Visit note: sheet-metal welding fixtures

The customer builds welding fixtures and needs a pneumatic feed cylinder with a clamp. It picks up a sheet by a hole, holds it, and moves it horizontally up to the work. They load by hand today, and the sheets don't sit tight against the work. They want 24 units a year at a works cost of about 2,500 euros each.

**What it must do**
- Feed stroke 60 mm, in half a second or less. Each end position adjustable by at least 2 mm with ordinary spanners.
- Press the sheet against the work with at least 300 N at 6 bar.
- Hold sheet of 1 to 5 mm with at least 500 N. Every sheet has a 20 mm hole. On its front, only a 30 mm circle round the hole's centre is free for us.
- Carry 5 kg of sheet. The sheet's seat may shift 0.2 mm at most under the feed force.
- Keep hold of the sheet if the air fails. Their emergency stop dumps the air, but they can add valves to their panel.

**Where it goes**
- Two shifts, about half a million cycles a year, in welding dust with some spatter.
- Retracted, at most 550 mm long, 95 mm high and 175 mm out from the fixture's face, loose leads and tubes not counted. At most 8.5 kg, because one fitter hangs it in place.
- The fixture has an upright face with three M8 screws in a level row, 71 mm apart. Two 8 mm dowels enter from above, 100 mm apart, centred on the same row and 11 mm in front of that face.

**Supplies**
- Filtered air at 6 bar and purge air at 0.5 bar, both in 4 mm tube, from their own valves.
- 24 V DC. They want four signals: fed, back, clamp open, clamp closed. PNP, on three-pin M8 plugs.

The designer's answer:

**What the unit has to withstand**

Three load cases follow from the brief: the feed pressing on the work, the clamp pulling on the thinnest sheet, and 5 kg hanging on the front. I count only 70 % of a cylinder's theoretical force, to cover seals, bellows and guides.

**Design decisions**

1. **Feed cylinder: 32 mm bore.** At 6 bar it pushes 0.6 × π/4 × 32² = 483 N, or 338 N after losses, against the 300 N asked. A 25 mm bore gives 295 N and fails before any loss. I buy a compact cylinder with a magnetic piston, so switches in its slots give the end signals. It pulls back with 415 N.

2. **Guide and cylinders side by side.** Stacked in height, a 58 mm slide and a 50 mm cylinder make 108 mm, over the 95 allowed. So the slide runs beside the plate, and both cylinders lie on one axis further out. The price is an offset: the push acts 59 mm from the disc's axis, which gives 483 × 0.059 = 28.5 N m.

3. **One profile rail, two ball carriages.** They stand 90 mm apart, so the offset loads each with 28.5 / 0.09 = 317 N. Round shafts held only at their ends would bend under these loads and use up part of the 0.2 mm allowance. A 20 mm rail is screwed down along its length and also stops rotation. It lies against a 5 mm shoulder on the plate. The upper wall of the slide's channel lies against both carriages.

4. **A hook through the sheet's own hole.** Clamps from outside would need more than the free 30 mm circle. The hook reaches 13.5 mm from the centre. A 19.9 mm boss locates the sheet, and the hook works in a slot through it.

5. **A lever between clamp cylinder and hook.** Pulling directly, a 40 mm bore with a 12 mm rod gives 686 N, or 480 N after losses: too little. The next size up would have to lie on the disc's axis, where the rail runs. A 25 mm cylinder pulls 247 N, and a lever with arms of 50 and 16 mm multiplies it.
   - On 1 mm sheet the gearing is 3.9:1, so 963 N.
   - On 5 mm sheet it is about 3:1, so 740 N, or 520 N after losses.

6. **One movement for swinging and pulling.** A fixed 5 mm pin runs in a kinked slot in the hook. While the hook closes, the kink first swings it outward over the sheet's edge. The straight part then lets it pull nearly square to the disc. A second actuator for the swing would add cost and two more air lines.

7. **Little side force on either piston rod.**
   - Feed: the push rod has a 13 mm neck in a 14.5 mm hole of the driver, with 0.2 mm end play. It pushes and pulls but floats 0.75 mm to every side.
   - Clamp: the clevis runs in a 14 mm lined bush. The lever's slot is skewed 4°, which keeps the side force on 1 mm sheet near 247 × tan 9° = 39 N.

8. **Stops outside the cylinder.** Two M10 screws meet hardened pads on the driver. As set they give the middle 54 mm; two turns inward on each free all 60 mm. Two drawbacks stay open. The stop line lies 51 mm from the rod's axis, so each stop twists the slide. The cylinder's own cushions are also never reached, so the throttles must keep the speed near 200 mm/s. Before release, twist and impact must be worked out; too hard a blow needs shock absorbers.

9. **A separate mounting bar.** The fixture's 8 mm dowels sit 11 mm in front of its face. In the edge of the 15 mm side plate they would leave no wall (15 − 11 − 4 = 0). A 22 mm square bar leaves 7 mm on both sides.

10. **Keeping dust out.** Bellows cover both rods and breathe through grooves in the cylinders' seats. Purge air blows into the slide's channel between the carriages. One grease nipple on the driver feeds both carriages.

**Materials and making at 24 a year**

Casting patterns at, say, 3,000 euros would add 125 euros to each of the first year's units. The cost aim therefore decides for milling and turning from stock, with catalogue cylinders, rail and switches.

- **Aluminium 6061-T6, milled:** side plate, mounting bar, flange, two stop blocks, slide, driver, clamp bracket. Most of their size is there for seats and screws, and aluminium keeps the weight down.
- **Aluminium 6061-T6, turned:** the bellows' collars.
- **Steel C45:** push rod, clevis and nose. The nose holds the lever's pivot.
- **Hardened where parts rub or strike:** hook, pivot pin and stop pads in O1; disc in case-hardened 16MnCr5; lever in 42CrMo4 with a hardened slot.
- **Dowel pairs between the unit's own pieces:** one round seat and one slot with 0.5 mm of play to each end, so the pitch needs no jig-boring accuracy.

**Leads and tubes**

A pilot-operated check valve with a hand vent stands right on the clamp cylinder's closing port. In the fixture's panel it couldn't hold the sheet once spatter burns through the tube. A T-piece in the clamp's opening tube, packed loose with the unit and not in the model yet, feeds its pilot port.

Seven push-in elbows take 4 mm tube: two for each cylinder, two for purge air and one for the pilot port. Four switches carry short leads to M8 plugs. The clamp's two leads travel with the slide in loose loops. That is cheap, but they are the first thing spatter or a careless hand will catch. They still need a spatter-proof sleeve and a guided path.

**Order of assembly**

1. Lock the push rod on the bare feed cylinder, while nut and flats are in reach. Add switches, elbows, flange, collar and bellows.
2. Press dowels and pads into the driver; add its collar, nipple and elbows.
3. Build the clamp cylinder with check valve, bracket, guide, bellows and clevis. The clevis screw is tightened through the fork.
4. Pin the hook to the lever, thread the disc over it and press in the guide pin.
5. Screw the nose to the slide, insert lever and disc, and press in the pivot pin. The slide's own pins are all in before it rests on ball carriages.
6. Fit bar and rail to the side plate. Run on the carriages, lower the slide, push its datum wall against them and tighten.
7. Add the driver, then the feed drive from the rear. A key in the push rod's end holds it while its nut is tightened.
8. Fit the clamp drive, clevis pin and stop blocks.

For service, first empty the clamp cylinder at the hand vent, because it stays under pressure when the supply is off. The clamp drive then comes off with the clevis pin and two outside screws. The pivot pin can be driven out from below.

**Check against the brief**

One change named below isn't in the model yet: it still has the 25 mm clamp cylinder, with the check valve and the parts around it made to suit.

| Target | Verdict |
|---|---|
| 60 mm stroke | met with both stop screws two turns in; 54 mm as set |
| End positions ±2 mm | met around the 54 mm setting: 3 mm is free outward at each end, and the screws also turn back. At 60 mm they only turn back; if the buyer wants both ways there, the cylinder must be longer |
| Half a second | met at 200 mm/s: 0.3 s |
| 300 N feed | met: 338 N after losses, as long as the work is reached before the front stop |
| 500 N on 1 to 5 mm | missed on 5 mm sheet: 520 N calculated before friction in lever and hook leaves only 4 % for four pins and the hook's slot. Before release the clamp cylinder must have a 32 mm bore, which gives 415 × 3 × 0.7 = 870 N before that friction, with lever, hook and pins checked for its higher pull. It is 10 mm wider and 5 mm longer, so slide and bracket must make room for it, and driver and feed drive move back 5 mm. It would also cover the bracket's two screws, which need a new place, and its G1/8 ports need a larger check valve; then to be tested |
| 20 mm hole, 30 mm free circle | met: 13.5 mm reach |
| 5 kg sheet | to be tested: the sag, and the sheet's turning about its hole, which only the clamp's friction resists; that hold is to be worked out once the buyer says how far the centre of gravity lies from the hole |
| 0.2 mm under feed force | not shown: the give of carriages, side plate and bar at 483 N must be worked out, then tested |
| Hold without air | to be tested: the check valve shuts in the full 6 bar, and with 1 bar left the hook still pulls 520 / 6 = 87 N on 5 mm sheet, to keep it on the boss, which carries its weight of 49 N. The hold against turning falls to a sixth as well; how long the shut-in air grips isn't known, nor how long the buyer needs it to, which must be asked |
| Half a million cycles, dust, spatter | to be tested, after working out the fatigue of hook, lever and pins at the larger cylinder's 415 × 3.9 = 1,619 N; the NBR bellows are the weak spot and may need a shield |
| 550 × 95 × 175 mm | length and height met: under 495 long with the hook open and the longer clamp cylinder, 83 high; 164 out at the check valve's elbow. On the larger clamp cylinder, a valve just as tall with a G1/8 elbow on top would reach 22 + 85 + 26 + 20 + 24 = 177, over the 175 allowed, so that valve must take its tube from the side; to be checked again with both in place |
| 8.5 kg | not shown: an estimated 7 to 7.5 kg with the check valve, which leaves 1 kg for the larger clamp cylinder and its valve; to be summed piece by piece |
| Mounting pattern | met: three M8 at 71 mm, two 8 mm dowel holes at 100 mm, 11 mm from the face |
| Air, purge, 24 V, four signals | met but for "clamp closed", which stays open: its switch must be set to each sheet thickness, so the buyer must agree to that or a position sensor take its place |
| 24 a year | met; no part made for it needs a mould or die |
| 2,500 euros | not costed; stock material, bought drives and the single swing-and-pull movement serve it; quotes and machining times must be added up |

design.py (build123d, millimetres) builds the pieces and their assembly, and ends with product, the parts list, where each made piece names the folder of its shop programs. Its other words: bodies: what moves as one, the first standing still; joins: how the copies of a body hold; joints: a tree, each at 0 in the pose drawn; after: joints that move first; flexible: thin and springy; stops: copies that meet at the end of a range; loops: pins that close a linkage; followers: pushed along until they touch; springs: their two ends; cables: drawn only; order: each copy with the way it comes from, and how far; show: about six seconds of the product at work; stands: false if it is held, hung or bolted down; mounted: what a wall, door or bench holds; along: threaded on before the wire is fixed; pushed: stays until it is moved on; part_of: the larger machine; in_place: wound, tied or threaded where it sits; carries: the load of its use; yearly: how many are made in a year; spec: the ratings, loads, sizes and flows of such a product; drives: what moves each axis; tools: tool points with their payload. Part 1 of 3:

FILE: design.py
"""Pneumatic infeed slide, 60 mm stroke, with a pull-down clamp for sheet of 1 to 5 mm.

The infeed cylinder pushes a slide along a profile rail on the side plate. The slide carries the
nose with its disc, and a second cylinder that works the hook through a lever."""
import math
from typing import NamedTuple

from build123d import *


PX, MX, PY, MY, PZ, MZ = (1, 0, 0), (-1, 0, 0), (0, 1, 0), (0, -1, 0), (0, 0, 1), (0, 0, -1)
UP, DOWN = (Align.CENTER, Align.CENTER, Align.MIN), (Align.CENTER, Align.CENTER, Align.MAX)

# ---- Shop standards
EDGE = 0.5  # chamfer on milled and turned edges
LEAD = 0.4  # chamfer at the mouth of a hole
DRILL_POINT = 140
PITCH = {3: 0.5, 4: 0.7, 5: 0.8, 6: 1.0, 8: 1.25, 10: 1.5}
CLEARANCE = {4: 4.5, 5: 5.5, 6: 6.6, 8: 9, 10: 11}
COUNTERBORE = {4: 8, 5: 9.5, 6: 11, 8: 15}
SOCKET_HEAD = {3: (5.5, 2.5), 4: (7, 3), 5: (8.5, 4), 6: (10, 5), 8: (13, 6)}  # ISO 4762: head diameter, key
HEX_AF, HEX_HEAD, NUT_H, THIN_NUT_H = 16, 6.4, 8.4, 5  # M10: ISO 4017, ISO 4032, ISO 4035
LOCK_NUT_H = 11.4  # M10 with a nylon insert
WASHER_ID, WASHER_OD, WASHER_T = 10.5, 25, 4  # M10: DIN 7349
PRESS = 0.02  # interference of a ground shank in a reamed hole; hardened dowels of class m6 are drawn with all of it
TURNED_PRESS = 0.07  # interference of a turned spigot in a bored seat
SEAT_PLAY = 0.15  # play of a milled seat
RUNNING = 0.03  # play of a pin in its eye
DOWEL_SLOT_PLAY = 0.5  # the second dowel of each pair stands in a slot, with this play to each end
BUSH_PRESS, BUSH_LEAD = 0.03, 0.3  # bushes are drawn as sold, this much over size outside and inside; pressed in, their bores close to H7
JOURNAL_PLAY = 0.05  # off a shaft that runs in such a bush

# ---- Both cylinders lie on one axis; the large bellows round it is the unit's lowest point
AXIS_Y, AXIS_Z = 85, 33


class AirCylinder(NamedTuple):
    """A compact cylinder of the ADVU series. Its front face is at x = 0, its ports look along +y."""
    bore: float
    stroke: float
    length: float
    side: float
    corner: float
    cover: float
    screw_square: float
    screw_head: float
    screw_head_h: float
    screw_shank: float
    socket: float
    socket_depth: float
    mount: float  # female thread in the corner screws
    rod: float
    rod_out: float
    rod_tap: float  # female thread in the rod's end; 0 if it has a male one
    slots: tuple
    pad_w: float
    pad_h: float
    port: float
    port_pitch: float
    spare: float  # piston travel left at each end of the rated stroke


INFEED = AirCylinder(bore=32, stroke=60, length=104.5, side=50, corner=8, cover=14.5, screw_square=32, screw_head=16, screw_head_h=7.5,
                     screw_shank=8, socket=10, socket_depth=3, mount=6, rod=12, rod_out=6, rod_tap=0, slots=(-4.6, 4.6), pad_w=22, pad_h=1,
                     port=9.73, port_pitch=0.907, spare=0.2)  # ports G1/8
CLAMP = AirCylinder(bore=25, stroke=30, length=69.5, side=40, corner=6, cover=13, screw_square=26, screw_head=12, screw_head_h=7,
                    screw_shank=7, socket=5.5, socket_depth=2, mount=5, rod=10, rod_out=5.5, rod_tap=5, slots=(0,), pad_w=14, pad_h=1.5,
                    port=5, port_pitch=0.8, spare=0)  # ports M5
ROD_THREAD, ROD_PITCH, ROD_THREAD_L, ROD_TAP_L = 10, 1.25, 22, 12  # M10 x 1.25 on the infeed's rod, M5 in the clamp's
ROD_FLAT_DEPTH, THREAD_SPARE = 1, 1.5  # spanner flats; thread left behind the rod nut for setting
SLOT_MOUTH, SLOT_LIP, SLOT_W, SLOT_DEPTH = 5.6, 1.2, 6.6, 4.8  # Festo switch slot, type 8
SEAM = 0.25
CUSHION_T, AIR_WAY, PORT_DEPTH, SHANK_IN = 1, 2.5, 7, 9  # inside the cylinders
GLAND_WALL, ROD_SEAL_L, ROD_BUSH_L, SEAL_SQUEEZE = 2, 4, 7, 0.4
PISTON_RING_W, PISTON_RING_T, MAGNET_LAND, SEAL_LAND, PISTON_SPIGOT = 3, 3, 1, 2, 8  # magnet in front, seal behind

# ---- Frame
PLATE_L, PLATE_H, PLATE_T = 335, 80, 15
STEP_X, STEP_H = -292, 60  # the plate's front end steps down beside the nose
PLATE_Z, STEP_Z = AXIS_Z - STEP_H / 2, AXIS_Z + STEP_H / 2
BAR_L, BAR_SIDE, BAR_X, BAR_Z = 160, 22, -175, PLATE_Z + 52
MOUNT_PITCH, MOUNT_DOWEL_PITCH = 71, 100
BAR_SCREW_PITCH, BAR_DOWEL_PITCH, BAR_DOWEL_D, BAR_DOWEL_DEPTH = 64, 121, 6, 10.5
FLANGE_T, FLANGE_FAR, FLANGE_BEVEL = 15, 110, 24
FLANGE_SCREW_PITCH = 33
STOP_H, STOP_Y, STOP_Z, STOP_SCREW_L = PLATE_H - STEP_H, 52, STEP_Z + 9, 30
STOP_ROW_Z = STEP_Z + 12
REAR_STOP_L, REAR_STOP_W, REAR_STOP_SCREW_X, REAR_STOP_TIE_Y = 53, 54, (-35, -60), 62
FRONT_STOP_L, FRONT_STOP_W, FRONT_STOP_LEG_L, FRONT_STOP_LEG_W, FRONT_STOP_R = 57, 26, 21, 45, 5.5
FRONT_STOP_SCREW_PITCH, FRONT_STOP_DOWEL_PITCH = 41, 19
TRAVEL = 54  # as set between the stops; both screws go in far enough to free the whole stroke
HOME = (INFEED.stroke - TRAVEL) / 2  # so far the piston stays from the stroke's ends
PULL_DOWEL_D, PULL_DOWEL_L, PULL_DOWEL_SUNK = 6, 24, 1.5
PULL_DOWEL_DEPTH = 12  # in flange and front stop block
VENT_W, FLANGE_VENT_DEPTH, BRACKET_VENT_DEPTH = 6, 3, 2  # the bellows breathe through these grooves

# ---- Guide: EGR20 rail with two EGH20CA carriages
RAIL_L, RAIL_W, RAIL_H, RAIL_PITCH, RAIL_HOLES, RAIL_SINK, RAIL_X = 260, 20, 15.5, 60, 5, 8.5, -146
SHOULDER_W, SHOULDER_H = 6, 5  # the rail lies on this datum shoulder of the plate
RACE_H, RACE_R, RACE_PLAY = 10.5, 2.5, 0.05
CARRIAGE_H, CARRIAGE_W, CARRIAGE_L, CARRIAGE_UNDER, CARRIAGE_HOLES, CARRIAGE_TAP = 28, 42, 48, 6, 32, 7
END_CAP_L, CARRIAGE_X, LUBE_PORT, LUBE_WAY = 10.5, (-80, -170), 29, 2.5
CAP_SCREW_PITCH, CAP_SCREW_H, CAP_SCREW_SINK, CAP_SCREW_TAP = 31, 14, 3.5, 6
RAIL_Y = PLATE_T
CARRIAGE_TOP = RAIL_Y + CARRIAGE_H

# ---- Slide and driver
SLIDE_FRONT, SLIDE_NEAR, SLIDE_BACK, SLIDE_H = -299, 16, 60, 58
SLIDE_L = 269  # rear end
SLIDE_DOWEL_D, SLIDE_DOWEL_L, SLIDE_DOWEL_PRESSED = 5, 20, 11.5  # one pair is pressed into the driver, one into the slide's front end
SLIDE_DOWEL_SEAT = SLIDE_DOWEL_L - SLIDE_DOWEL_PRESSED + EDGE
CHANNEL_W, CHANNEL_END, CHANNEL_R = 43, -281, 9.5  # room for rail and carriages
CHANNEL_DATUM = CARRIAGE_W / 2  # the channel's upper wall lies on the ground flanks of both carriages
RELIEF_W, RELIEF_DEPTH, RELIEF_END = 46, 8.5, -96  # room for the large bellows
DRIVER_REAR, DRIVER_L, DRIVER_NEAR, DRIVER_FAR, DRIVER_TOP, DRIVER_BEVEL = -95, 60, 44, 107, STEP_Z + 16, 18
DRIVER_BOTTOM, DRIVER_GAP = AXIS_Z - 25, 0.5
DRIVER_SCREWS, DRIVER_SCREW_SINK, DRIVER_DOWEL_PITCH, DRIVER_DOWEL_Z = (38, 34), 14, 24, AXIS_Z + 23
PURGE_PITCH, PURGE_Z, GREASE_Z, PASSAGE, GREASE_GROOVE_W, GREASE_GROOVE_DEPTH = 16, AXIS_Z - 16, AXIS_Z + 15, 4, 3, 1.5
O_RING_BORE, O_RING_CORD, O_RING_SEAT_D, O_RING_SEAT_DEPTH = 4.5, 1.5, 7.6, 1.2
PAD_D, REAR_PAD_H, FRONT_PAD_H = 14, 7, 5
PAD_SHANK_D, PAD_SHANK_L, PAD_NECK_R = 8, 8, 0.5
# Floating coupling: nut and washer are tight on the push rod's neck, which is longer and thinner than its hole in the driver
PUSH_ROD_D, PUSH_ROD_SINK, PUSH_ROD_OUT, PUSH_ROD_THREAD_L = 18, 35, 11.5, 15
NECK_D, NECK_FLOAT, NECK_END_PLAY = 13, 0.75, 0.2  # float to every side
STUD_KEY, STUD_KEY_DEPTH, STUD_PILOT_DEPTH = 5, 5, 7  # a key holds the rod while its nut is tightened
WASHER_SEAT_D, WASHER_SEAT_DEPTH = 27, 6
PUSH_ROD_AF, PUSH_ROD_FLATS, SOCKET_THREAD_L = 15, (28, 42), 20
DRIVER_FRONT, DRIVER_X = DRIVER_REAR - DRIVER_L, DRIVER_REAR - DRIVER_L / 2
PUSH_ROD_X = -HOME - INFEED.rod_out - THREAD_SPARE - THIN_NUT_H
PUSH_ROD_SHOULDER = PUSH_ROD_X - DRIVER_REAR + PUSH_ROD_SINK - NECK_END_PLAY
PUSH_ROD_NECK_END = PUSH_ROD_X - DRIVER_FRONT - WASHER_SEAT_DEPTH
PUSH_ROD_L = PUSH_ROD_X - DRIVER_FRONT + PUSH_ROD_OUT

# ---- Bellows and their collars
COLLAR_D, COLLAR_T = 56, 7
COLLAR_SEAT_D, COLLAR_SEAT_L, COLLAR_SPIGOT_D, COLLAR_SPIGOT_L, COLLAR_BORE, COLLAR_SCREW_R = 44, 7, 25, 3, 20, 16.5
COLLAR_SINK, PILOT_PLAY = 6, 0.04
SMALL_COLLAR_D, SMALL_COLLAR_L = 44, 15
SMALL_SPIGOT_D, SMALL_SPIGOT_L = 24, 6
# The small collar runs on inside its bellows as the guide of the clevis, and takes the lever's side force off the cylinder
GUIDE_D, GUIDE_L, GUIDE_BUSH_OD, GUIDE_BUSH_L, GUIDE_LIP, GUIDE_VENT_D = 20, 20, 16, 12, 1.5, 3
GUIDE_TOP = SMALL_COLLAR_L + GUIDE_L
GUIDE_SEAT = (GUIDE_TOP - GUIDE_LIP - GUIDE_BUSH_L, GUIDE_TOP - GUIDE_LIP)
RUBBER, CLIP_W, CLIP_T = 1.2, 5, 0.6
CUFF_STRETCH, CLIP_BITE = 0.4, 0.2
LARGE_BELLOWS_D, LARGE_FLANKS, SMALL_BELLOWS_D, SMALL_FLANKS = 66, 10, 49, 5
LARGE_BELLOWS_ROOT, SMALL_BELLOWS_ROOT = 38, 24  # deep enough to stretch over the strokes
CREST_R, ROOT_R = 2.6, 0.8
WORM_CLIP_W, WORM_HOUSING, WORM_L, WORM_HEAD_AF, WORM_ANGLE = 9, 6, 12, 7, 68

# ---- Clamp drive
BRACKET_X, BRACKET_T, BRACKET_H, BRACKET_FAR = -237, 8, 42, 105
FOOT_L, FOOT_T, FOOT_R, FOOT_SCREW_X, FOOT_SCREW_PITCH = 24, 6, 5.5, 9, 49  # the bracket's foot lies flush in the slide's back
CLEVIS_SIDE, CLEVIS_HEAD_L, CLEVIS_PIN_X, CLEVIS_TIP, CLEVIS_BEVEL = 20, 34, -313.5, 10.5, 4
CLEVIS_SHANK_D, CLEVIS_SEAT_D, CLEVIS_SEAT_L = 14, 28, 9
CLEVIS_SCREW_L, CLEVIS_GRIP = 45, 35  # one screw draws the clevis onto the end of the piston rod
CLEVIS_KEY_W, CLEVIS_KEY_L = CLAMP.rod - 2 * ROD_FLAT_DEPTH + 0.5, 3.5  # a slot over the rod's flats keeps the rod from turning
CLEVIS_GAP, CLEVIS_GAP_L = 10, 28
CLEVIS_PIN_D, CLEVIS_PIN_OUT = 10, 2.6
CLEVIS_PIN_HEAD_D, CLEVIS_PIN_HEAD_H, CLEVIS_PIN_END_PLAY = 14, 2, 0.3
CIRCLIP_GROOVE_D, CIRCLIP_T, CIRCLIP_OD, CIRCLIP_EAR = 9.6, 1, 13.2, 3.3  # DIN 471, size 10
CLEVIS_X = BRACKET_X - CLAMP.rod_out
CLEVIS_L = CLEVIS_X - CLEVIS_PIN_X + CLEVIS_TIP

# ---- Nose and disc
NOSE_L, NOSE_LEG_T, NOSE_STEP, NOSE_BEVEL, NOSE_EDGE = 51, 11, 16, 7, 1
DISC_Y, DISC_D, DISC_T, DISC_FACE_D, DISC_CONE_L = 26, 55, 18, 48, 8
NOTCH_W, NOTCH_DEPTH = 9, 6
BOSS_D, BOSS_H, BOSS_LEAD = 19.9, 6, 1.5  # locates the sheet by a 20 mm hole
DISC_SPIGOT_D, DISC_SPIGOT_L, DISC_NECK_R, DISC_SCREW_R = 28, 9, 0.5, 18.5
NOSE_SCREW_Y, NOSE_SCREW_PITCH, NOSE_SCREW_SINK, NOSE_DOWEL_Y, NOSE_DOWEL_PITCH = (23.5, 47.5), 41, 21, 38, 30
LEVER_ROOM_W, LEVER_ROOM_L, LEVER_ROOM_FLOOR, LEVER_ROOM_R = 16.3, 47, 22, 7.5
PIVOT_X, PIVOT_Y, PIVOT_D = -327, 35, 8
PIVOT_TIP_D, PIVOT_TIP_L, PIVOT_TIP_PLAY, PIVOT_HEAD_L = 7, 10, 0.02, 12  # the pin's step stops on the nose's lower cheek
NOSE_FRONT = SLIDE_FRONT - NOSE_L
FACE_X = NOSE_FRONT - DISC_T  # the sheet lies here

# ---- Lever and hook; the hook's sizes run rearward from the disc's face, and across from its axis
LEVER_W, LEVER_T, LEVER_FORK_L, LEVER_TONGUE_T, LEVER_SHORT_ARM, LEVER_LEAD = 19, 16, 32, 9.4, 16, 1
LEVER_GAP_L, LEVER_SLOT_W, LEVER_SLOT_ENDS = 26, 10.2, (49, 53.5)
LEVER_SLOT_SKEW = 4  # the slot stands square to the piston rod on 3 mm sheet
BUSH_OD, BUSH_L = 10, 4
HOOK_T, HOOK_GAP, HOOK_PIN_D, HOOK_EYE_R = 6, 6.3, 6, 6.5
ANVIL_T, FACE_SLOT_ENDS = 6, (-5.2, 6.8)  # in the face the hook's slot ends with the boss, so the barb presses the sheet on solid steel
REAR_SLOT_ENDS = (-7.2, 17.5)  # room for the hook's shank behind that anvil
HOOK_OUTLINE = [(-3.5, 0.5, 2), (10, 0.5, 5), (16, -1, 5), (35.5, -1, 5), (35.5, 14.5, 5), (48, 19, 0), (42, 29.5, 0), (14.5, 7, 10),
                (-0.5, 7, 1.6), (-0.4, 13.5, 0.5), (-3, 13.5, 1), (-6.5, 8.5, 2), (-6.5, 4.5, 2)]  # corners and their radii
CAM_PIN, CAM_PIN_D, CAM_PIN_L, CAM_SLOT_W = (22.5, 4.5), 5, 20, 5.3
CAM_SPOT_D, CAM_SPOT_Z, KNOCK_OUT_D = 6.2, 11, 3
CAM_STRAIGHT, CAM_BEND_R, CAM_OVERRUN, HOOK_SWING = 5.5, 3, 0.4, 7.5  # straight pull, then the hook swings to the middle of the boss
HOOK_RATIO = 3.9  # travel of the piston rod to that of the barb, on 1 mm sheet
LEVER_ARM = AXIS_Y - PIVOT_Y
LEVER_SLOT_AT = sum(LEVER_SLOT_ENDS) / 2


def lever_lean(rod_out):
    """How far the lever leans rearward, with the piston rod that far out."""
    behind = CLEVIS_PIN_X - rod_out - PIVOT_X
    off_slot = math.asin(LEVER_SLOT_AT * math.sin(math.radians(LEVER_SLOT_SKEW)) / math.hypot(behind, LEVER_ARM))
    return math.degrees(math.atan(behind / LEVER_ARM) - off_slot) + LEVER_SLOT_SKEW


LEVER_CLOSED, LEVER_OPEN = lever_lean(0), lever_lean(CLAMP.stroke)

# ---- Air fittings, switches and leads


class Elbow(NamedTuple):
    """A swivel push-in elbow for 4 mm tube. It stands on z = 0 and its arm points along +x."""
    thread: float
    thread_l: float
    hexagon: float
    hexagon_h: float
    body: float
    height: float
    reach: float


LARGE_ELBOW = Elbow(thread=INFEED.port, thread_l=6, hexagon=13, hexagon_h=8, body=10.4, height=19, reach=17.5)
SMALL_ELBOW = Elbow(thread=CLAMP.port, thread_l=4, hexagon=8, hexagon_h=4, body=8, height=10, reach=15)
ELBOW_RAISED = (22, 85)  # the infeed's elbows are swivelled up from +x
TUBE_D, RELEASE_T, RELEASE_GAP, FERRULE_L = 4, 1.8, 0.8, 1.4
COLLET_D, FERRULE_SLEEVE_D, FERRULE_SLEEVE_L, SWIVEL_D, SWIVEL_L, BARB = 5.6, 6.8, 2.5, 4, 3, 0.4
PORT_SEAL_T = 0.8  # under the M5 elbows and the check valve; the larger elbows have taper threads
VALVE_SIDE, VALVE_H, VALVE_PORT_DEPTH, VALVE_PILOT_H, VENT_BUTTON_D, VENT_BUTTON_H = 14, 20, 4.5, 9, 5, 1.5  # check valve on the clamp's closing port
NIPPLE_THREAD_L, NIPPLE_AF, NIPPLE_HEX_H, NIPPLE_HEAD_D, NIPPLE_H, NIPPLE_WAY = 5.5, 7, 3, 6.5, 10, 1.5  # DIN 71412 A
# A switch senses the magnet 6 mm behind its tip, within 3 mm: the infeed's two at the stops as set,
# the clamp's first with the hook open, and its second, which is set to the job, on 1 mm sheet
SWITCH_PLAY, SWITCH_SCREW_AT = 0.2, 2.8
FRONT_SWITCH_L, FRONT_SWITCH_X, FRONT_SWITCH_SCREW = 33.5, 15, 5.2
SWITCH_L, REAR_SWITCH_X, SWITCH_SCREW = 29.5, 81, 3
LAMP_AT, LAMP_D, LAMP_DEPTH = 7.5, 2.4, 0.3
CLAMP_SWITCH_X = (10, 51)  # the second lies in the bottom slot
TAG_L, TAG_W, TAG_T, TAG_X, TAG_OFF_AXIS = 29, 8.5, 0.15, (29.5, 74), 12.5
LABEL_L, INFEED_LABEL_X, CLAMP_LABEL_X, CLAMP_LABEL_OFF_AXIS = 20, 79, 45, 8.5
GREY_LEAD, BLACK_LEAD = 2.7, 3
PLUG_D, PLUG_L, PLUG_TAIL_D, PLUG_NUT_L, PLUG_THREAD_D, PLUG_THREAD_L = 9, 25, 6.5, 4, 8, 5  # M8, three pins
MARKER_D, MARKER_L, MARKER_GAP = 6, 14, 4
TIE_W, TIE_T, TIE_HEAD = 2.5, 1, 4
PLUGS = [((59, 164), 171), ((99, 127), 133), ((-194, 185), 27), ((-188, 172), 21)]  # tail on the floor, heading

# ---- Where each piece's origin lies
PLATE_AT = Vector(0, 0, PLATE_Z)
BAR_AT = Vector(BAR_X, 0, BAR_Z)
FLANGE_AT = Vector(0, AXIS_Y, AXIS_Z)
INFEED_ROD_AT = FLANGE_AT - Vector(HOME, 0, 0)
REAR_STOP_AT = Vector(-FLANGE_T, PLATE_T, STEP_Z)
FRONT_STOP_AT = Vector(STEP_X + FRONT_STOP_L, PLATE_T, STEP_Z)
SLIDE_AT = Vector(SLIDE_FRONT, SLIDE_BACK, AXIS_Z)
DRIVER_AT = Vector(DRIVER_REAR, AXIS_Y, AXIS_Z)
BRACKET_AT = Vector(BRACKET_X, AXIS_Y, AXIS_Z)
NOSE_AT = Vector(NOSE_FRONT, DISC_Y, AXIS_Z)
HOOK_AT = Vector(FACE_X, DISC_Y, AXIS_Z)
PIVOT_AT = Vector(PIVOT_X, PIVOT_Y, AXIS_Z)
CLEVIS_PIN_AT = Vector(CLEVIS_PIN_X, AXIS_Y, AXIS_Z)
CAM_PIN_AT = HOOK_AT + Vector(*CAM_PIN)


def hook_pin_at(lever_angle):
    """The hook's eye, with the lever leaning rearward by that angle."""
    return PIVOT_AT + Vector(0, LEVER_SHORT_ARM).rotate(Axis.Z, -lever_angle)


HOOK_PIN_AT = hook_pin_at(LEVER_CLOSED)


# ================================================================ Holes


class Holes(NamedTuple):
    """Equal holes, drilled the same way."""
    way: tuple
    at: list  # their mouths
    drill: float
    depth: float  # at the drill's full diameter
    through: bool = False
    finish: str = ""  # "tap" or "ream"
    size: float = 0
    size_depth: float = 0
    pitch: float = 0
    sink: float = 0  # counterbore
    sink_depth: float = 0
    lead: float = LEAD

    @property
    def point(self):
        return self.drill / 2 / math.tan(math.radians(DRILL_POINT / 2))

    @property
    def mouth(self):
        return self.sink or self.size or self.drill


def drilled(d, depth, way, at, through=False, sink=0, sink_depth=0, lead=LEAD):
    return Holes(way, at, d, depth, through, sink=sink, sink_depth=sink_depth, lead=lead)


def recessed(d, depth, way, at, lead=0):
    """A flat-bottomed recess: a pilot, or a seat round a hole that comes from the other side."""
    return drilled(0, depth, way, at, True, d, depth, lead)


def counterbored(size, wall, way, at, sink_depth=None):
    """For socket screws, whose heads lie just under the face."""
    return drilled(CLEARANCE[size], wall, way, at, True, COUNTERBORE[size], sink_depth or size + 0.4)


def tapped(size, depth, way, at, through=False, drill_depth=None, pitch=None):
    pitch = pitch or PITCH[size]
    drill_depth = depth if through else drill_depth or math.ceil(2 * (depth + 2 * pitch)) / 2
    return Holes(way, at, round(size - pitch + 0.01, 1), drill_depth, through, "tap", size, depth, pitch)


def reamed(d, depth, way, at, through=False):
    return Holes(way, at, round(d - 0.2, 1), depth + (0 if through else 1), through, "ream", d, depth)


class DowelSlot(NamedTuple):
    """The seat of a pair's second dowel. It fits across and has play along the pair's line, so their pitch may stray."""
    mouth: Plane  # x along that line, z out of the piece
    width: float
    depth: float


def second_seat(hole, apart):
    """A slot as wide and deep as the first dowel's reamed hole, that far from it."""
    return DowelSlot(Plane(hole.at[0] + apart, x_dir=apart, z_dir=-Vector(hole.way)), hole.size, hole.size_depth)


def on_x(x, spots):
    return [Vector(x, y, z) for y, z in spots]


def on_y(y, spots):
    return [Vector(x, y, z) for x, z in spots]


def on_z(z, spots):
    return [Vector(x, y, z) for x, y in spots]


def grid(u, v, pitch_u=0, pitch_v=0, count_u=2, count_v=2):
    """Spots centred on (u, v); without a pitch there is one row."""
    row = lambda middle, pitch, count: [middle + pitch * (k - (count - 1) / 2) for k in range(count)] if pitch else [middle]
    return [(a, b) for a in row(u, pitch_u, count_u) for b in row(v, pitch_v, count_v)]


def about(origin, table):
    """The same holes, measured from a piece's own origin."""
    return {name: holes._replace(at=[spot - origin for spot in holes.at]) for name, holes in table.items()}


def cut_holes(table):
    """Cuts each set of holes in the piece that is being built."""
    for h in table.values():
        mouths = [Plane(spot, z_dir=-Vector(h.way)) for spot in h.at]
        with Locations(*mouths):
            for d, depth in ((h.drill, h.depth), (h.size, h.size_depth), (h.sink, h.sink_depth)):
                if d:
                    Cylinder(d / 2, depth, align=DOWN, mode=Mode.SUBTRACT)
            if h.lead:
                Cone(h.mouth / 2, h.mouth / 2 + h.lead, h.lead, align=DOWN, mode=Mode.SUBTRACT)
        if not h.through:
            with Locations(*[mouth.offset(-h.depth) for mouth in mouths]):
                Cone(0, h.drill / 2, h.point, align=DOWN, mode=Mode.SUBTRACT)


# Patterns that two pieces share
FRONT_STOP_MIDDLE = STEP_X + FRONT_STOP_L / 2
FLANGE_SCREWS = grid(-FLANGE_T / 2, PLATE_Z + PLATE_H / 2, 0, FLANGE_SCREW_PITCH, count_v=3)
FLANGE_DOWELS = grid(-FLANGE_T / 2, PLATE_Z + PLATE_H / 2, 0, FLANGE_SCREW_PITCH)
REAR_STOP_SCREWS = [(x, STOP_ROW_Z) for x in REAR_STOP_SCREW_X]
REAR_STOP_TIE = [(REAR_STOP_TIE_Y, STOP_ROW_Z)]
FRONT_STOP_SCREWS = grid(FRONT_STOP_MIDDLE, STOP_ROW_Z, FRONT_STOP_SCREW_PITCH)
FRONT_STOP_DOWELS = grid(FRONT_STOP_MIDDLE, STOP_ROW_Z, FRONT_STOP_DOWEL_PITCH)
STOP_LINE = [(STOP_Y, STOP_Z)]
ON_AXIS = [(AXIS_Y, AXIS_Z)]
BAR_SCREWS, BAR_DOWELS = grid(BAR_X, BAR_Z, BAR_SCREW_PITCH), grid(BAR_X, BAR_Z, BAR_DOWEL_PITCH)
RAIL_SCREWS = grid(RAIL_X, AXIS_Z, RAIL_PITCH, count_u=RAIL_HOLES)
CARRIAGE_SCREWS = [spot for x in CARRIAGE_X for spot in grid(x, AXIS_Z, CARRIAGE_HOLES, CARRIAGE_HOLES)]
LUBE_PORTS = [(CARRIAGE_X[0] - LUBE_PORT, AXIS_Z), (CARRIAGE_X[1] + LUBE_PORT, AXIS_Z)]
DRIVER_BOLTS, DRIVER_DOWELS = grid(DRIVER_X, AXIS_Z, *DRIVER_SCREWS), grid(DRIVER_X, DRIVER_DOWEL_Z, DRIVER_DOWEL_PITCH)
PURGE_WAYS, GREASE_WAY = grid(DRIVER_X, PURGE_Z, PURGE_PITCH), [(DRIVER_X, GREASE_Z)]
COLLAR_SCREWS = grid(AXIS_Y, AXIS_Z, 2 * COLLAR_SCREW_R)
BRACKET_SCREWS, BRACKET_DOWEL = grid(BRACKET_X + FOOT_SCREW_X, AXIS_Z, 0, FOOT_SCREW_PITCH), [(BRACKET_X - BRACKET_T / 2, AXIS_Z)]
NOSE_SCREWS = [spot for y in NOSE_SCREW_Y for spot in grid(y, AXIS_Z, 0, NOSE_SCREW_PITCH)]
NOSE_DOWELS = grid(NOSE_DOWEL_Y, AXIS_Z, 0, NOSE_DOWEL_PITCH)
DISC_SCREWS = grid(DISC_Y, AXIS_Z, DISC_SCREW_R * math.sqrt(2), DISC_SCREW_R * math.sqrt(2))
DISC_DOWEL = [(DISC_Y - DISC_SCREW_R, AXIS_Z)]
CAM_PIN_SPOT = [(CAM_PIN_AT.X, CAM_PIN_AT.Y)]
BRACKET_FOOT, SLIDE_WALL, NOSE_CHEEK = SLIDE_BACK - FOOT_T, SLIDE_BACK - CARRIAGE_TOP, (SLIDE_H - LEVER_ROOM_W) / 2

PLATE_HOLES = about(PLATE_AT, {
    "frame screws": counterbored(6, PLATE_T, PY, on_y(0, FLANGE_SCREWS + REAR_STOP_SCREWS + FRONT_STOP_SCREWS)),
    "frame dowels": reamed(PULL_DOWEL_D, PLATE_T, PY, on_y(0, FLANGE_DOWELS + FRONT_STOP_DOWELS), through=True),
    "bar dowels": reamed(BAR_DOWEL_D, 10, PY, on_y(0, BAR_DOWELS)),
    "bar screws": counterbored(8, PLATE_T, MY, on_y(PLATE_T, BAR_SCREWS)),
    "rail screws": tapped(5, 10.3, MY, on_y(RAIL_Y, RAIL_SCREWS), drill_depth=11.6),
})
BAR_HOLES = about(BAR_AT, {
    "machine mount": tapped(8, 16, PY, on_y(-BAR_SIDE, grid(BAR_X, BAR_Z, MOUNT_PITCH, count_u=3))),
    "machine dowels": reamed(8, 16, MZ, on_z(BAR_Z + BAR_SIDE / 2, grid(BAR_X, -BAR_SIDE / 2, MOUNT_DOWEL_PITCH))),
    "plate screws": tapped(8, 16, MY, on_y(0, BAR_SCREWS)),
    "plate dowel": reamed(BAR_DOWEL_D, BAR_DOWEL_DEPTH, MY, on_y(0, BAR_DOWELS[:1])),
})
FLANGE_HOLES = about(FLANGE_AT, {
    "plate screws": tapped(6, 14, PY, on_y(PLATE_T, FLANGE_SCREWS)),
    "plate dowel": reamed(PULL_DOWEL_D, PULL_DOWEL_DEPTH, PY, on_y(PLATE_T, FLANGE_DOWELS[:1])),
    "stop block screw": counterbored(6, FLANGE_T, MX, on_x(0, REAR_STOP_TIE)),
    "cylinder screws": counterbored(6, FLANGE_T, PX, on_x(-FLANGE_T, grid(AXIS_Y, AXIS_Z, INFEED.screw_square, INFEED.screw_square))),
    "collar screws": tapped(4, 10, PX, on_x(-FLANGE_T, COLLAR_SCREWS)),
})
REAR_STOP_HOLES = about(REAR_STOP_AT, {
    "plate screws": tapped(6, 14, PY, on_y(PLATE_T, REAR_STOP_SCREWS)),
    "flange screw": tapped(6, 14, MX, on_x(-FLANGE_T, REAR_STOP_TIE)),
    "stop screw": tapped(10, 24, PX, on_x(-FLANGE_T - REAR_STOP_L, STOP_LINE)),
})
FRONT_STOP_HOLES = about(FRONT_STOP_AT, {
    "plate screws": tapped(6, 14, PY, on_y(PLATE_T, FRONT_STOP_SCREWS)),
    "plate dowel": reamed(PULL_DOWEL_D, PULL_DOWEL_DEPTH, PY, on_y(PLATE_T, FRONT_STOP_DOWELS[:1])),
    "stop screw": tapped(10, FRONT_STOP_LEG_L, MX, on_x(FRONT_STOP_AT.X, STOP_LINE), through=True),
})
SLIDE_HOLES = about(SLIDE_AT, {
    "carriage screws": counterbored(5, SLIDE_WALL, MY, on_y(SLIDE_BACK, CARRIAGE_SCREWS), RELIEF_DEPTH + 5),
    "driver screws": tapped(6, SLIDE_WALL, MY, on_y(SLIDE_BACK, DRIVER_BOLTS), through=True),
    "driver dowel": reamed(SLIDE_DOWEL_D, SLIDE_DOWEL_SEAT, MY, on_y(SLIDE_BACK, DRIVER_DOWELS[:1])),
    "purge ways": drilled(PASSAGE, SLIDE_WALL, MY, on_y(SLIDE_BACK, PURGE_WAYS), True, O_RING_SEAT_D, O_RING_SEAT_DEPTH, lead=0),
    "bracket dowel": reamed(4, 7, MY, on_y(BRACKET_FOOT, BRACKET_DOWEL)),
    "grease ways": drilled(LUBE_WAY, SLIDE_WALL, MY, on_y(SLIDE_BACK, LUBE_PORTS), True, lead=0),
    "grease seals": recessed(O_RING_SEAT_D, O_RING_SEAT_DEPTH, PY, on_y(CARRIAGE_TOP, LUBE_PORTS)),
    "bracket screws": tapped(4, 7.5, MY, on_y(BRACKET_FOOT, BRACKET_SCREWS)),
    "nose screws": tapped(5, 12, PX, on_x(SLIDE_FRONT, NOSE_SCREWS)),
    "nose dowels": reamed(SLIDE_DOWEL_D, SLIDE_DOWEL_PRESSED, PX, on_x(SLIDE_FRONT, NOSE_DOWELS))._replace(depth=SLIDE_DOWEL_PRESSED + EDGE),
})
DRIVER_HOLES = about(DRIVER_AT, {
    "push rod": drilled(NECK_D + 2 * NECK_FLOAT, DRIVER_L, MX, on_x(DRIVER_REAR, ON_AXIS), True, COLLAR_BORE, PUSH_ROD_SINK, lead=0),
    "washer seat": recessed(WASHER_SEAT_D, WASHER_SEAT_DEPTH, PX, on_x(DRIVER_FRONT, ON_AXIS), EDGE),
    "collar screws": tapped(4, 10, MX, on_x(DRIVER_REAR, COLLAR_SCREWS)),
    "rear pad": reamed(PAD_SHANK_D, PAD_SHANK_L + 1, MX, on_x(DRIVER_REAR, STOP_LINE))._replace(lead=PAD_NECK_R + 0.1),
    "front pad": reamed(PAD_SHANK_D, PAD_SHANK_L + 1, PX, on_x(DRIVER_FRONT, STOP_LINE))._replace(lead=PAD_NECK_R + 0.1),
    "slide screws": counterbored(6, DRIVER_FAR - SLIDE_BACK, MY, on_y(DRIVER_FAR, DRIVER_BOLTS), DRIVER_SCREW_SINK),
    "purge ports": tapped(5, 6, MY, on_y(DRIVER_FAR, PURGE_WAYS), drill_depth=24),
    "grease port": tapped(6, 8, MY, on_y(DRIVER_FAR, GREASE_WAY), drill_depth=24),
    "passages": drilled(PASSAGE, 25, PY, on_y(SLIDE_BACK, PURGE_WAYS + GREASE_WAY), lead=0),
    "slide dowels": reamed(SLIDE_DOWEL_D, SLIDE_DOWEL_PRESSED, PY, on_y(SLIDE_BACK, DRIVER_DOWELS)),
})
BRACKET_HOLES = about(BRACKET_AT, {
    "cylinder screws": tapped(4, BRACKET_T, MX, on_x(BRACKET_X, grid(AXIS_Y, AXIS_Z, CLAMP.screw_square, CLAMP.screw_square)), through=True),
    "slide screws": drilled(CLEARANCE[4], FOOT_T, PY, on_y(BRACKET_FOOT, BRACKET_SCREWS), through=True),
    "slide dowel": reamed(4, 7.5, PY, on_y(BRACKET_FOOT, BRACKET_DOWEL)),
})
NOSE_HOLES = about(NOSE_AT, {
    "pivot": reamed(PIVOT_D, NOSE_CHEEK, MZ, on_z(AXIS_Z + SLIDE_H / 2, [(PIVOT_X, PIVOT_Y)]), through=True),
    "pivot tip": reamed(PIVOT_TIP_D, NOSE_CHEEK, MZ, on_z(AXIS_Z - LEVER_ROOM_W / 2, [(PIVOT_X, PIVOT_Y)]), through=True)._replace(lead=0),
    "slide dowel": reamed(SLIDE_DOWEL_D, SLIDE_DOWEL_SEAT, MX, on_x(SLIDE_FRONT, NOSE_DOWELS[:1])),
    "screw shanks": drilled(CLEARANCE[5], NOSE_L - NOSE_SCREW_SINK, MX, on_x(SLIDE_FRONT, NOSE_SCREWS), through=True),
    "screw heads": recessed(COUNTERBORE[5], NOSE_SCREW_SINK, PX, on_x(NOSE_FRONT, NOSE_SCREWS), LEAD),
    "disc screws in the leg": tapped(4, NOSE_LEG_T, PX, on_x(NOSE_FRONT, DISC_SCREWS[:2]), through=True),
    "disc screws in the body": tapped(4, NOSE_LEG_T, PX, on_x(NOSE_FRONT, DISC_SCREWS[2:])),
    "disc dowel": reamed(4, 7, PX, on_x(NOSE_FRONT, DISC_DOWEL)),
})
DISC_HOLES = about(NOSE_AT, {
    "nose screws": counterbored(4, DISC_T, PX, on_x(FACE_X, DISC_SCREWS), 6)._replace(lead=0),
    "nose dowel": drilled(4.1, 8, MX, on_x(NOSE_FRONT, DISC_DOWEL)),  # it only clocks the disc
    "cam pin spot face": recessed(CAM_SPOT_D, DISC_SPIGOT_D / 2 - CAM_SPOT_Z, MZ, on_z(AXIS_Z + DISC_SPIGOT_D / 2, CAM_PIN_SPOT)),
    "cam pin": reamed(CAM_PIN_D, CAM_SPOT_Z + CAM_PIN_L / 2, MZ, on_z(AXIS_Z + CAM_SPOT_Z, CAM_PIN_SPOT))._replace(depth=CAM_SPOT_Z + CAM_PIN_L / 2 + EDGE),
    "knock-out": drilled(KNOCK_OUT_D, DISC_SPIGOT_D / 2, PZ, on_z(AXIS_Z - DISC_SPIGOT_D / 2, CAM_PIN_SPOT), through=True, lead=0),
})
COLLAR_HOLES = {"screws": counterbored(4, COLLAR_T + COLLAR_SEAT_L, MZ, on_z(COLLAR_T + COLLAR_SEAT_L, grid(0, 0, 2 * COLLAR_SCREW_R)), COLLAR_SINK)._replace(lead=0)}
ROD_SOCKET = {"piston rod": tapped(ROD_THREAD, SOCKET_THREAD_L, MX, [Vector()], pitch=ROD_PITCH)}
STUD_PILOT = {"key": drilled(STUD_KEY + 0.1, STUD_PILOT_DEPTH, PX, [Vector(-PUSH_ROD_L, 0, 0)], lead=0)}
GUIDE_VENTS = {f"vent {n}": drilled(GUIDE_VENT_D, GUIDE_D / 4, way, [Vector(0, 0, SMALL_COLLAR_L + GUIDE_VENT_D) - Vector(way) * GUIDE_D / 2], through=True, lead=0)
               for n, way in ((1, PX), (2, MX))}  # the small bellows breathes past the guide
CLEVIS_HOLES = {
    "pin": reamed(CLEVIS_PIN_D + RUNNING, CLEVIS_SIDE, MZ, [Vector(CLEVIS_PIN_X - CLEVIS_X, 0, CLEVIS_SIDE / 2)], through=True),
    "screw shank": drilled(CLEARANCE[CLAMP.rod_tap], CLEVIS_KEY_L + CLEVIS_GRIP, MX, [Vector(CLEVIS_KEY_L, 0, 0)], through=True, lead=0),
    "screw head": recessed(COUNTERBORE[CLAMP.rod_tap], CLEVIS_L - CLEVIS_GRIP, PX, [Vector(-CLEVIS_L, 0, 0)]),
}
LEVER_HOLES = {
    "bushes": reamed(BUSH_OD, LEVER_T, MZ, [Vector(0, 0, LEVER_T / 2)], through=True),
    "hook pin": reamed(HOOK_PIN_D, LEVER_T, MZ, [Vector(0, LEVER_SHORT_ARM, LEVER_T / 2)], through=True),
}
HOOK_HOLES = {"eye": drilled(HOOK_PIN_D + PRESS + RUNNING, HOOK_T, MZ, [HOOK_PIN_AT - HOOK_AT + Vector(0, 0, HOOK_T / 2)], through=True)}

BAR_SLOT = second_seat(BAR_HOLES["plate dowel"], Vector(BAR_DOWEL_PITCH, 0, 0))
FLANGE_SLOT = second_seat(FLANGE_HOLES["plate dowel"], Vector(0, 0, FLANGE_SCREW_PITCH))
FRONT_STOP_SLOT = second_seat(FRONT_STOP_HOLES["plate dowel"], Vector(FRONT_STOP_DOWEL_PITCH, 0, 0))
SLIDE_SLOT = second_seat(SLIDE_HOLES["driver dowel"], Vector(DRIVER_DOWEL_PITCH, 0, 0))
NOSE_SLOT = second_seat(NOSE_HOLES["slide dowel"], Vector(0, 0, NOSE_DOWEL_PITCH))


# ================================================================ Outlines


def outline(corners, sharp=(), size=EDGE):
    """A polygon whose corners are chamfered, all but those listed by number."""
    with BuildSketch() as shape:
        Polygon(*corners, align=None)
        keep = [Vector(*corners[k]) for k in sharp]
        chamfer([v for v in shape.vertices() if all((Vector(v) - spot).length > 1e-6 for spot in keep)], size)
    return shape.sketch


def oblong(u0, u1, v0, v1):
    return [(u0, v0), (u1, v0), (u1, v1), (u0, v1)]


def end_loops(part, axis):
    """The outer edges of a piece's two end faces."""
    faces = part.faces().filter_by(axis).sort_by(axis)
    return faces[0].outer_wire().edges() + faces[-1].outer_wire().edges()


def turned(corners, axis=Axis.Z):
    """Adds a half section, given as (radius, place along the axis), turned about X or Z."""
    with BuildSketch(Plane.XZ if axis == Axis.Z else Plane.XY) as half:
        Polygon(*(corners if axis == Axis.Z else [(x, r) for r, x in corners]), align=None)
    revolve(half.sketch, axis)


def dowel_slot_outline(slot):
    with BuildSketch(slot.mouth) as shape:
        SlotCenterToCenter(2 * DOWEL_SLOT_PLAY, slot.width)
    return shape.sketch


def plate_outline():
    corners = [(-PLATE_L, 0), (0, 0), (0, PLATE_H), (STEP_X, PLATE_H), (STEP_X, STEP_H), (-PLATE_L, STEP_H)]
    return Plane.XZ * outline(corners, sharp=[4])


def shoulder_outline():
    with BuildSketch(Plane.XZ) as shape:
        with Locations((RAIL_X, STEP_H / 2 - RAIL_W / 2)):
            Rectangle(RAIL_L, SHOULDER_W, align=(Align.CENTER, Align.MAX))
    return shape.sketch


def bar_outline():
    return Plane.XZ * outline(oblong(-BAR_L / 2, BAR_L / 2, -BAR_SIDE / 2, BAR_SIDE / 2))


def flange_outline():
    near, far, bottom, top = PLATE_T - AXIS_Y, FLANGE_FAR - AXIS_Y, -STEP_H / 2, PLATE_H - STEP_H / 2
    return Plane.YZ * outline([(near, bottom), (far, bottom), (far, top - FLANGE_BEVEL), (far - FLANGE_BEVEL, top), (near, top)], sharp=[2, 3])


def rear_stop_outline():
    return Plane.YZ * outline(oblong(0, REAR_STOP_W, 0, STOP_H))


def front_stop_outline():
    inner = (-FRONT_STOP_LEG_L, FRONT_STOP_W)
    with BuildSketch() as shape:
        add(outline([(-FRONT_STOP_L, 0), (0, 0), (0, FRONT_STOP_LEG_W), (-FRONT_STOP_LEG_L, FRONT_STOP_LEG_W), inner, (-FRONT_STOP_L, FRONT_STOP_W)], sharp=[4]))
        fillet(shape.vertices().sort_by_distance(inner)[0], FRONT_STOP_R)
    return shape.sketch


def slide_outline():
    return Plane.XZ * outline(oblong(0, SLIDE_L, -SLIDE_H / 2, SLIDE_H / 2))


def driver_outline():
    """It stands against the slide's back and reaches over its top to the stop screws."""
    near, foot, far = DRIVER_NEAR - AXIS_Y, SLIDE_BACK - AXIS_Y, DRIVER_FAR - AXIS_Y
    bottom, under, top = DRIVER_BOTTOM - AXIS_Z, SLIDE_H / 2 + DRIVER_GAP, DRIVER_TOP - AXIS_Z
    corners = [(foot, bottom), (far, bottom), (far, top - DRIVER_BEVEL), (far - DRIVER_BEVEL, top), (near, top), (near, under), (foot, under)]
    return Plane.YZ * outline(corners, sharp=[2, 3, 6])


def bracket_outline():
    """A plate on a foot as long as the slide is high."""
    sole, instep, far = BRACKET_FOOT - AXIS_Y, SLIDE_BACK - AXIS_Y, BRACKET_FAR - AXIS_Y
    half = [(sole, SLIDE_H / 2), (instep, SLIDE_H / 2), (instep, BRACKET_H / 2), (far, BRACKET_H / 2)]
    with BuildSketch() as shape:
        add(outline([(u, -v) for u, v in half] + half[::-1], sharp=[2, 5]))
        fillet([shape.vertices().sort_by_distance((instep, side * BRACKET_H / 2, 0))[0] for side in (1, -1)], FOOT_R)
    return Plane.YZ * shape.sketch


def nose_body_outline():
    return Plane.YZ * outline(oblong(SLIDE_NEAR - DISC_Y, SLIDE_BACK - DISC_Y, -SLIDE_H / 2, SLIDE_H / 2), size=NOSE_EDGE)


def nose_leg_outline():
    return Plane.YZ * outline(oblong(-SLIDE_H / 2, SLIDE_H / 2, -SLIDE_H / 2, SLIDE_H / 2), size=NOSE_BEVEL)


def lever_outline():
    with BuildSketch() as shape:
        with Locations((0, LEVER_SLOT_ENDS[1] / 2)):
            SlotCenterToCenter(LEVER_SLOT_ENDS[1], LEVER_W, rotation=90)
    return shape.sketch


def lever_slot():
    with BuildSketch() as shape:
        with Locations((0, LEVER_SLOT_AT)):
            SlotCenterToCenter(LEVER_SLOT_ENDS[1] - LEVER_SLOT_ENDS[0], LEVER_SLOT_W, rotation=90 + LEVER_SLOT_SKEW)
    return shape.sketch


def hook_outline():
    with BuildSketch() as shape:
        Polygon(*[corner[:2] for corner in HOOK_OUTLINE], align=None)
        with Locations(HOOK_PIN_AT - HOOK_AT):
            Circle(HOOK_EYE_R)
        for u, v, radius in HOOK_OUTLINE:
            if radius:
                fillet(shape.vertices().sort_by_distance((u, v, 0))[0], radius)
    return shape.sketch


def cam_slot():
    """The cam pin's way through the hook: straight while the hook pulls, then aside to swing it in."""
    start = Vector(*CAM_PIN)
    knee = start + Vector(CAM_STRAIGHT, 0)
    end = HOOK_PIN_AT - HOOK_AT + (CAM_PIN_AT - hook_pin_at(LEVER_OPEN)).rotate(Axis.Z, -HOOK_SWING)
    with BuildSketch() as shape:
        with BuildLine():
            FilletPolyline(start - Vector(CAM_OVERRUN, 0), knee, end + (end - knee).normalized() * CAM_OVERRUN, radius=CAM_BEND_R)
            offset(amount=CAM_SLOT_W / 2)
        make_face()
    return shape.sketch


def disc_slot(ends):
    with BuildSketch(Plane.YZ) as shape:
        with Locations((sum(ends) / 2, 0)):
            SlotCenterToCenter(ends[1] - ends[0], HOOK_GAP)
    return shape.sketch


def disc_notch():
    with BuildSketch(Plane.YZ) as shape:
        with Locations((0, DISC_D / 2 - NOTCH_DEPTH + NOTCH_W)):
            SlotOverall(2 * NOTCH_W, NOTCH_W, rotation=90)
    return shape.sketch


# ================================================================ Made pieces


def cut_vent(depth):
    """A groove from the cylinder's axis down its seat at x = 0."""
    Box(depth, VENT_W, AXIS_Z, align=(Align.MAX, Align.CENTER, Align.MAX), mode=Mode.SUBTRACT)


def cut_dowel_slot(piece, slot):
    """Cuts it in the piece that is being built, with a lead-in at its mouth."""
    extrude(dowel_slot_outline(slot), -slot.depth, mode=Mode.SUBTRACT)
    chamfer(piece.edges(Select.LAST).group_by(Axis(slot.mouth.origin, slot.mouth.z_dir))[-1], LEAD)


def make_side_plate():
    with BuildPart() as plate:
        extrude(plate_outline(), PLATE_T, dir=PY)
        chamfer(end_loops(plate, Axis.Y), EDGE)
        extrude(Pos(0, PLATE_T, 0) * shoulder_outline(), SHOULDER_H, dir=PY)  # datum of the rail
        chamfer(plate.faces().sort_by(Axis.Y)[-1].edges(), EDGE)
        cut_holes(PLATE_HOLES)
    return plate.part


def make_mounting_bar():
    with BuildPart() as bar:
        extrude(bar_outline(), BAR_SIDE, dir=MY)
        chamfer(end_loops(bar, Axis.Y), EDGE)
        cut_holes(BAR_HOLES)
        cut_dowel_slot(bar, BAR_SLOT)
    return bar.part


def make_flange_plate():
    with BuildPart() as flange:
        extrude(flange_outline(), FLANGE_T, dir=MX)
        chamfer(end_loops(flange, Axis.X), EDGE)
        with Locations(Plane(origin=(-FLANGE_T, 0, 0), z_dir=MX)):  # pilot of the collar
            CounterSinkHole(COLLAR_SPIGOT_D / 2, COLLAR_SPIGOT_D / 2 + EDGE, counter_sink_angle=90)
        cut_vent(FLANGE_VENT_DEPTH)
        cut_holes(FLANGE_HOLES)
        cut_dowel_slot(flange, FLANGE_SLOT)
    return flange.part


def make_rear_stop_block():
    with BuildPart() as block:
        extrude(rear_stop_outline(), REAR_STOP_L, dir=MX)
        chamfer(end_loops(block, Axis.X), EDGE)
        cut_holes(REAR_STOP_HOLES)
    return block.part


def make_front_stop_block():
    with BuildPart() as block:
        extrude(front_stop_outline(), STOP_H, dir=PZ)
        chamfer(end_loops(block, Axis.Z), EDGE)
        cut_holes(FRONT_STOP_HOLES)
        cut_dowel_slot(block, FRONT_STOP_SLOT)
    return block.part

def make_slide():
    thickness = SLIDE_BACK - SLIDE_NEAR
    with BuildPart() as slide:
        extrude(slide_outline(), thickness, dir=MY)
        chamfer(end_loops(slide, Axis.Y), EDGE)
        with BuildSketch(Plane.XZ.offset(thickness)):  # channel over the carriages, open at the rear
            with Locations((CHANNEL_END - SLIDE_FRONT, CHANNEL_DATUM)):
                RectangleRounded(SLIDE_L, CHANNEL_W, CHANNEL_R, align=(Align.MIN, Align.MAX))
        extrude(amount=SLIDE_WALL - thickness, mode=Mode.SUBTRACT)
        with BuildSketch(Plane.XZ):  # slot for the clamp bracket
            with Locations((BRACKET_X - BRACKET_T + FOOT_L / 2 - SLIDE_FRONT, 0)):
                Rectangle(FOOT_L + SEAT_PLAY, SLIDE_H)
        extrude(amount=FOOT_T, mode=Mode.SUBTRACT)
        with BuildSketch(Plane.XZ):  # grease grooves, which the driver covers
            inlet = Vector(DRIVER_X - SLIDE_FRONT, GREASE_Z - AXIS_Z)
            for x, z in LUBE_PORTS:
                port = Vector(x - SLIDE_FRONT, z - AXIS_Z)
                SlotCenterPoint((inlet + port) / 2, port, GREASE_GROOVE_W)
        extrude(amount=GREASE_GROOVE_DEPTH, mode=Mode.SUBTRACT)
        cut_holes(SLIDE_HOLES)
        cut_dowel_slot(slide, SLIDE_SLOT)
        with BuildSketch(Plane.XZ):  # relief for the large bellows
            with Locations((RELIEF_END - SLIDE_FRONT, 0)):
                RectangleRounded(SLIDE_L, RELIEF_W, CHANNEL_R, align=(Align.MIN, Align.CENTER))
        extrude(amount=RELIEF_DEPTH, mode=Mode.SUBTRACT)
    return slide.part


def make_driver():
    with BuildPart() as driver:
        extrude(driver_outline(), DRIVER_L, dir=MX)
        chamfer(end_loops(driver, Axis.X), EDGE)
        cut_holes({"pilot": recessed(COLLAR_SPIGOT_D, COLLAR_SPIGOT_L + EDGE, MX, [Vector()], EDGE)})  # pilot of the collar
        cut_holes(DRIVER_HOLES)
    return driver.part


def make_clamp_bracket():
    with BuildPart() as bracket:
        extrude(Pos(-BRACKET_T, 0, 0) * bracket_outline(), FOOT_L, dir=PX)
        chamfer(bracket.faces().sort_by(Axis.X)[0].edges(), EDGE)
        with Locations((0, SLIDE_BACK - AXIS_Y, 0)):  # seat of the cylinder, over the foot
            Box(FOOT_L, SLIDE_H, SLIDE_H, align=(Align.MIN, Align.MIN, Align.CENTER), mode=Mode.SUBTRACT)
        cut_holes({"seat": recessed(SMALL_SPIGOT_D, BRACKET_T, PX, [Vector(-BRACKET_T, 0, 0)], EDGE)})  # seat of the small collar
        cut_vent(BRACKET_VENT_DEPTH)
        cut_holes(BRACKET_HOLES)
    return bracket.part


def make_nose():
    with BuildPart() as nose:
        extrude(nose_leg_outline(), NOSE_STEP, dir=PX)
        with BuildSketch(Plane.YZ.offset(NOSE_LEG_T)):  # the leg passes in front of the plate's end
            Rectangle(2 * SLIDE_H, 2 * SLIDE_H)
            add(Plane.YZ.to_local_coords(nose_body_outline()), mode=Mode.SUBTRACT)
        extrude(amount=NOSE_STEP - NOSE_LEG_T, mode=Mode.SUBTRACT)
        extrude(Pos(NOSE_STEP, 0, 0) * nose_body_outline(), NOSE_L - NOSE_STEP, dir=PX)
        chamfer(end_loops(nose, Axis.X), EDGE)
        cut_holes({"pilot": recessed(DISC_SPIGOT_D, DISC_SPIGOT_L + EDGE, PX, [Vector()], EDGE)})  # pilot of the disc
        with BuildSketch(Plane.XZ.offset(DISC_Y - LEVER_ROOM_FLOOR)):  # room for lever and hook
            RectangleRounded(2 * LEVER_ROOM_L, LEVER_ROOM_W, LEVER_ROOM_R)
        extrude(amount=LEVER_ROOM_FLOOR - SLIDE_BACK, mode=Mode.SUBTRACT)
        cut_holes(NOSE_HOLES)
        cut_dowel_slot(nose, NOSE_SLOT)
    return nose.part


def disc_section():
    boss, rim, spigot = BOSS_D / 2, DISC_D / 2, (DISC_SPIGOT_D - PILOT_PLAY) / 2
    return [(0, -DISC_T - BOSS_H), (boss - BOSS_LEAD, -DISC_T - BOSS_H), (boss, BOSS_LEAD - DISC_T - BOSS_H), (boss, -DISC_T), (DISC_FACE_D / 2, -DISC_T),
            (rim, DISC_CONE_L - DISC_T), (rim, -EDGE), (rim - EDGE, 0), (spigot, 0), (spigot, DISC_SPIGOT_L - EDGE), (spigot - EDGE, DISC_SPIGOT_L), (0, DISC_SPIGOT_L)]


def make_clamping_disc():
    with BuildPart() as disc:
        turned(disc_section(), Axis.X)
        fillet(disc.edges().filter_by(GeomType.CIRCLE).sort_by_distance((0, 0, 0))[0], DISC_NECK_R)
        extrude(disc_notch(), DISC_T, dir=MX, mode=Mode.SUBTRACT)
        extrude(disc_slot(FACE_SLOT_ENDS), DISC_T + BOSS_H, dir=MX, mode=Mode.SUBTRACT)  # way for the hook
        extrude(Pos(ANVIL_T - DISC_T, 0, 0) * disc_slot(REAR_SLOT_ENDS), DISC_T + DISC_SPIGOT_L, dir=PX, mode=Mode.SUBTRACT)
        with Locations((-DISC_T, 0, 0)):  # window in the boss for the barb
            Box(BOSS_H, BOSS_D, HOOK_GAP, align=(Align.MAX, Align.MIN, Align.CENTER), mode=Mode.SUBTRACT)
        cut_holes(DISC_HOLES)
    return disc.part


def make_lever():
    with BuildPart() as lever:
        extrude(lever_outline(), LEVER_T / 2, both=True)
        chamfer(end_loops(lever, Axis.Z), LEVER_LEAD)
        with Locations((0, LEVER_FORK_L, LEVER_TONGUE_T / 2), (0, LEVER_FORK_L, -LEVER_TONGUE_T / 2 - LEVER_T)):  # tongue for the clevis
            Box(LEVER_W, LEVER_ARM, LEVER_T, align=(Align.CENTER, Align.MIN, Align.MIN), mode=Mode.SUBTRACT)
        extrude(lever_slot(), LEVER_T, both=True, mode=Mode.SUBTRACT)
        with BuildSketch(Plane.YZ):  # fork for the hook
            SlotOverall(2 * LEVER_GAP_L, HOOK_GAP)
        extrude(amount=LEVER_W, both=True, mode=Mode.SUBTRACT)
        cut_holes(LEVER_HOLES)
    return lever.part


def make_hook():
    with BuildPart() as hook:
        extrude(hook_outline(), HOOK_T / 2, both=True)
        extrude(cam_slot(), HOOK_T, both=True, mode=Mode.SUBTRACT)
        cut_holes(HOOK_HOLES)
    return hook.part


def pivot_pin_section():
    """From its tip up: pilot in the lower cheek, journal for the bushes, head that is pressed into the upper cheek."""
    tip, journal, head, cheek = (PIVOT_TIP_D - PIVOT_TIP_PLAY) / 2, (PIVOT_D - JOURNAL_PLAY) / 2, (PIVOT_D + PRESS) / 2, LEVER_ROOM_W / 2
    return [(0, -cheek - PIVOT_TIP_L), (tip - 2 * EDGE, -cheek - PIVOT_TIP_L), (tip, 4 * EDGE - cheek - PIVOT_TIP_L), (tip, -cheek), (journal, -cheek),
            (journal, cheek + EDGE), (head, cheek + 2 * EDGE), (head, cheek + PIVOT_HEAD_L - EDGE), (head - EDGE, cheek + PIVOT_HEAD_L), (0, cheek + PIVOT_HEAD_L)]


def make_pivot_pin():
    with BuildPart() as pin:
        turned(pivot_pin_section())
    return pin.part


def clevis_section():
    shank, seat, shoulder = (CLEVIS_SHANK_D - JOURNAL_PLAY) / 2, CLEVIS_SEAT_D / 2, CLEVIS_HEAD_L + CLEVIS_SEAT_L - CLEVIS_L
    return [(0, CLEVIS_KEY_L), (shank - EDGE, CLEVIS_KEY_L), (shank, CLEVIS_KEY_L - 3 * EDGE), (shank, shoulder), (seat - EDGE, shoulder), (seat, shoulder - EDGE),
            (seat, CLEVIS_BEVEL - CLEVIS_L), (seat - CLEVIS_BEVEL, -CLEVIS_L), (0, -CLEVIS_L)]


def make_clevis():
    with BuildPart() as clevis:
        turned(clevis_section(), Axis.X)
        with BuildSketch(Plane.YZ.offset(-CLEVIS_L)):  # square head
            Circle(CLEVIS_SEAT_D)
            Rectangle(CLEVIS_SIDE, CLEVIS_SIDE, mode=Mode.SUBTRACT)
        extrude(amount=CLEVIS_HEAD_L, mode=Mode.SUBTRACT)
        with BuildSketch(Plane.YZ.offset(-CLEVIS_L)):  # fork for the lever
            Rectangle(CLEVIS_SEAT_D, CLEVIS_GAP)
        extrude(amount=CLEVIS_GAP_L, mode=Mode.SUBTRACT)
        Box(CLEVIS_KEY_L, CLEVIS_SHANK_D, CLEVIS_KEY_W, align=(Align.MIN, Align.CENTER, Align.CENTER), mode=Mode.SUBTRACT)  # slot for the rod's flats
        cut_holes(CLEVIS_HOLES)
    return clevis.part


def push_rod_section():
    body, neck, stud = PUSH_ROD_D / 2, NECK_D / 2, ROD_THREAD / 2
    return [(0, 0), (body - EDGE, 0), (body, -EDGE), (body, EDGE - PUSH_ROD_SHOULDER), (body - EDGE, -PUSH_ROD_SHOULDER), (neck, -PUSH_ROD_SHOULDER),
            (neck, -PUSH_ROD_NECK_END), (stud, -PUSH_ROD_NECK_END),
            (stud, 2 * EDGE - PUSH_ROD_L), (stud - 2 * EDGE, -PUSH_ROD_L), (0, -PUSH_ROD_L)]
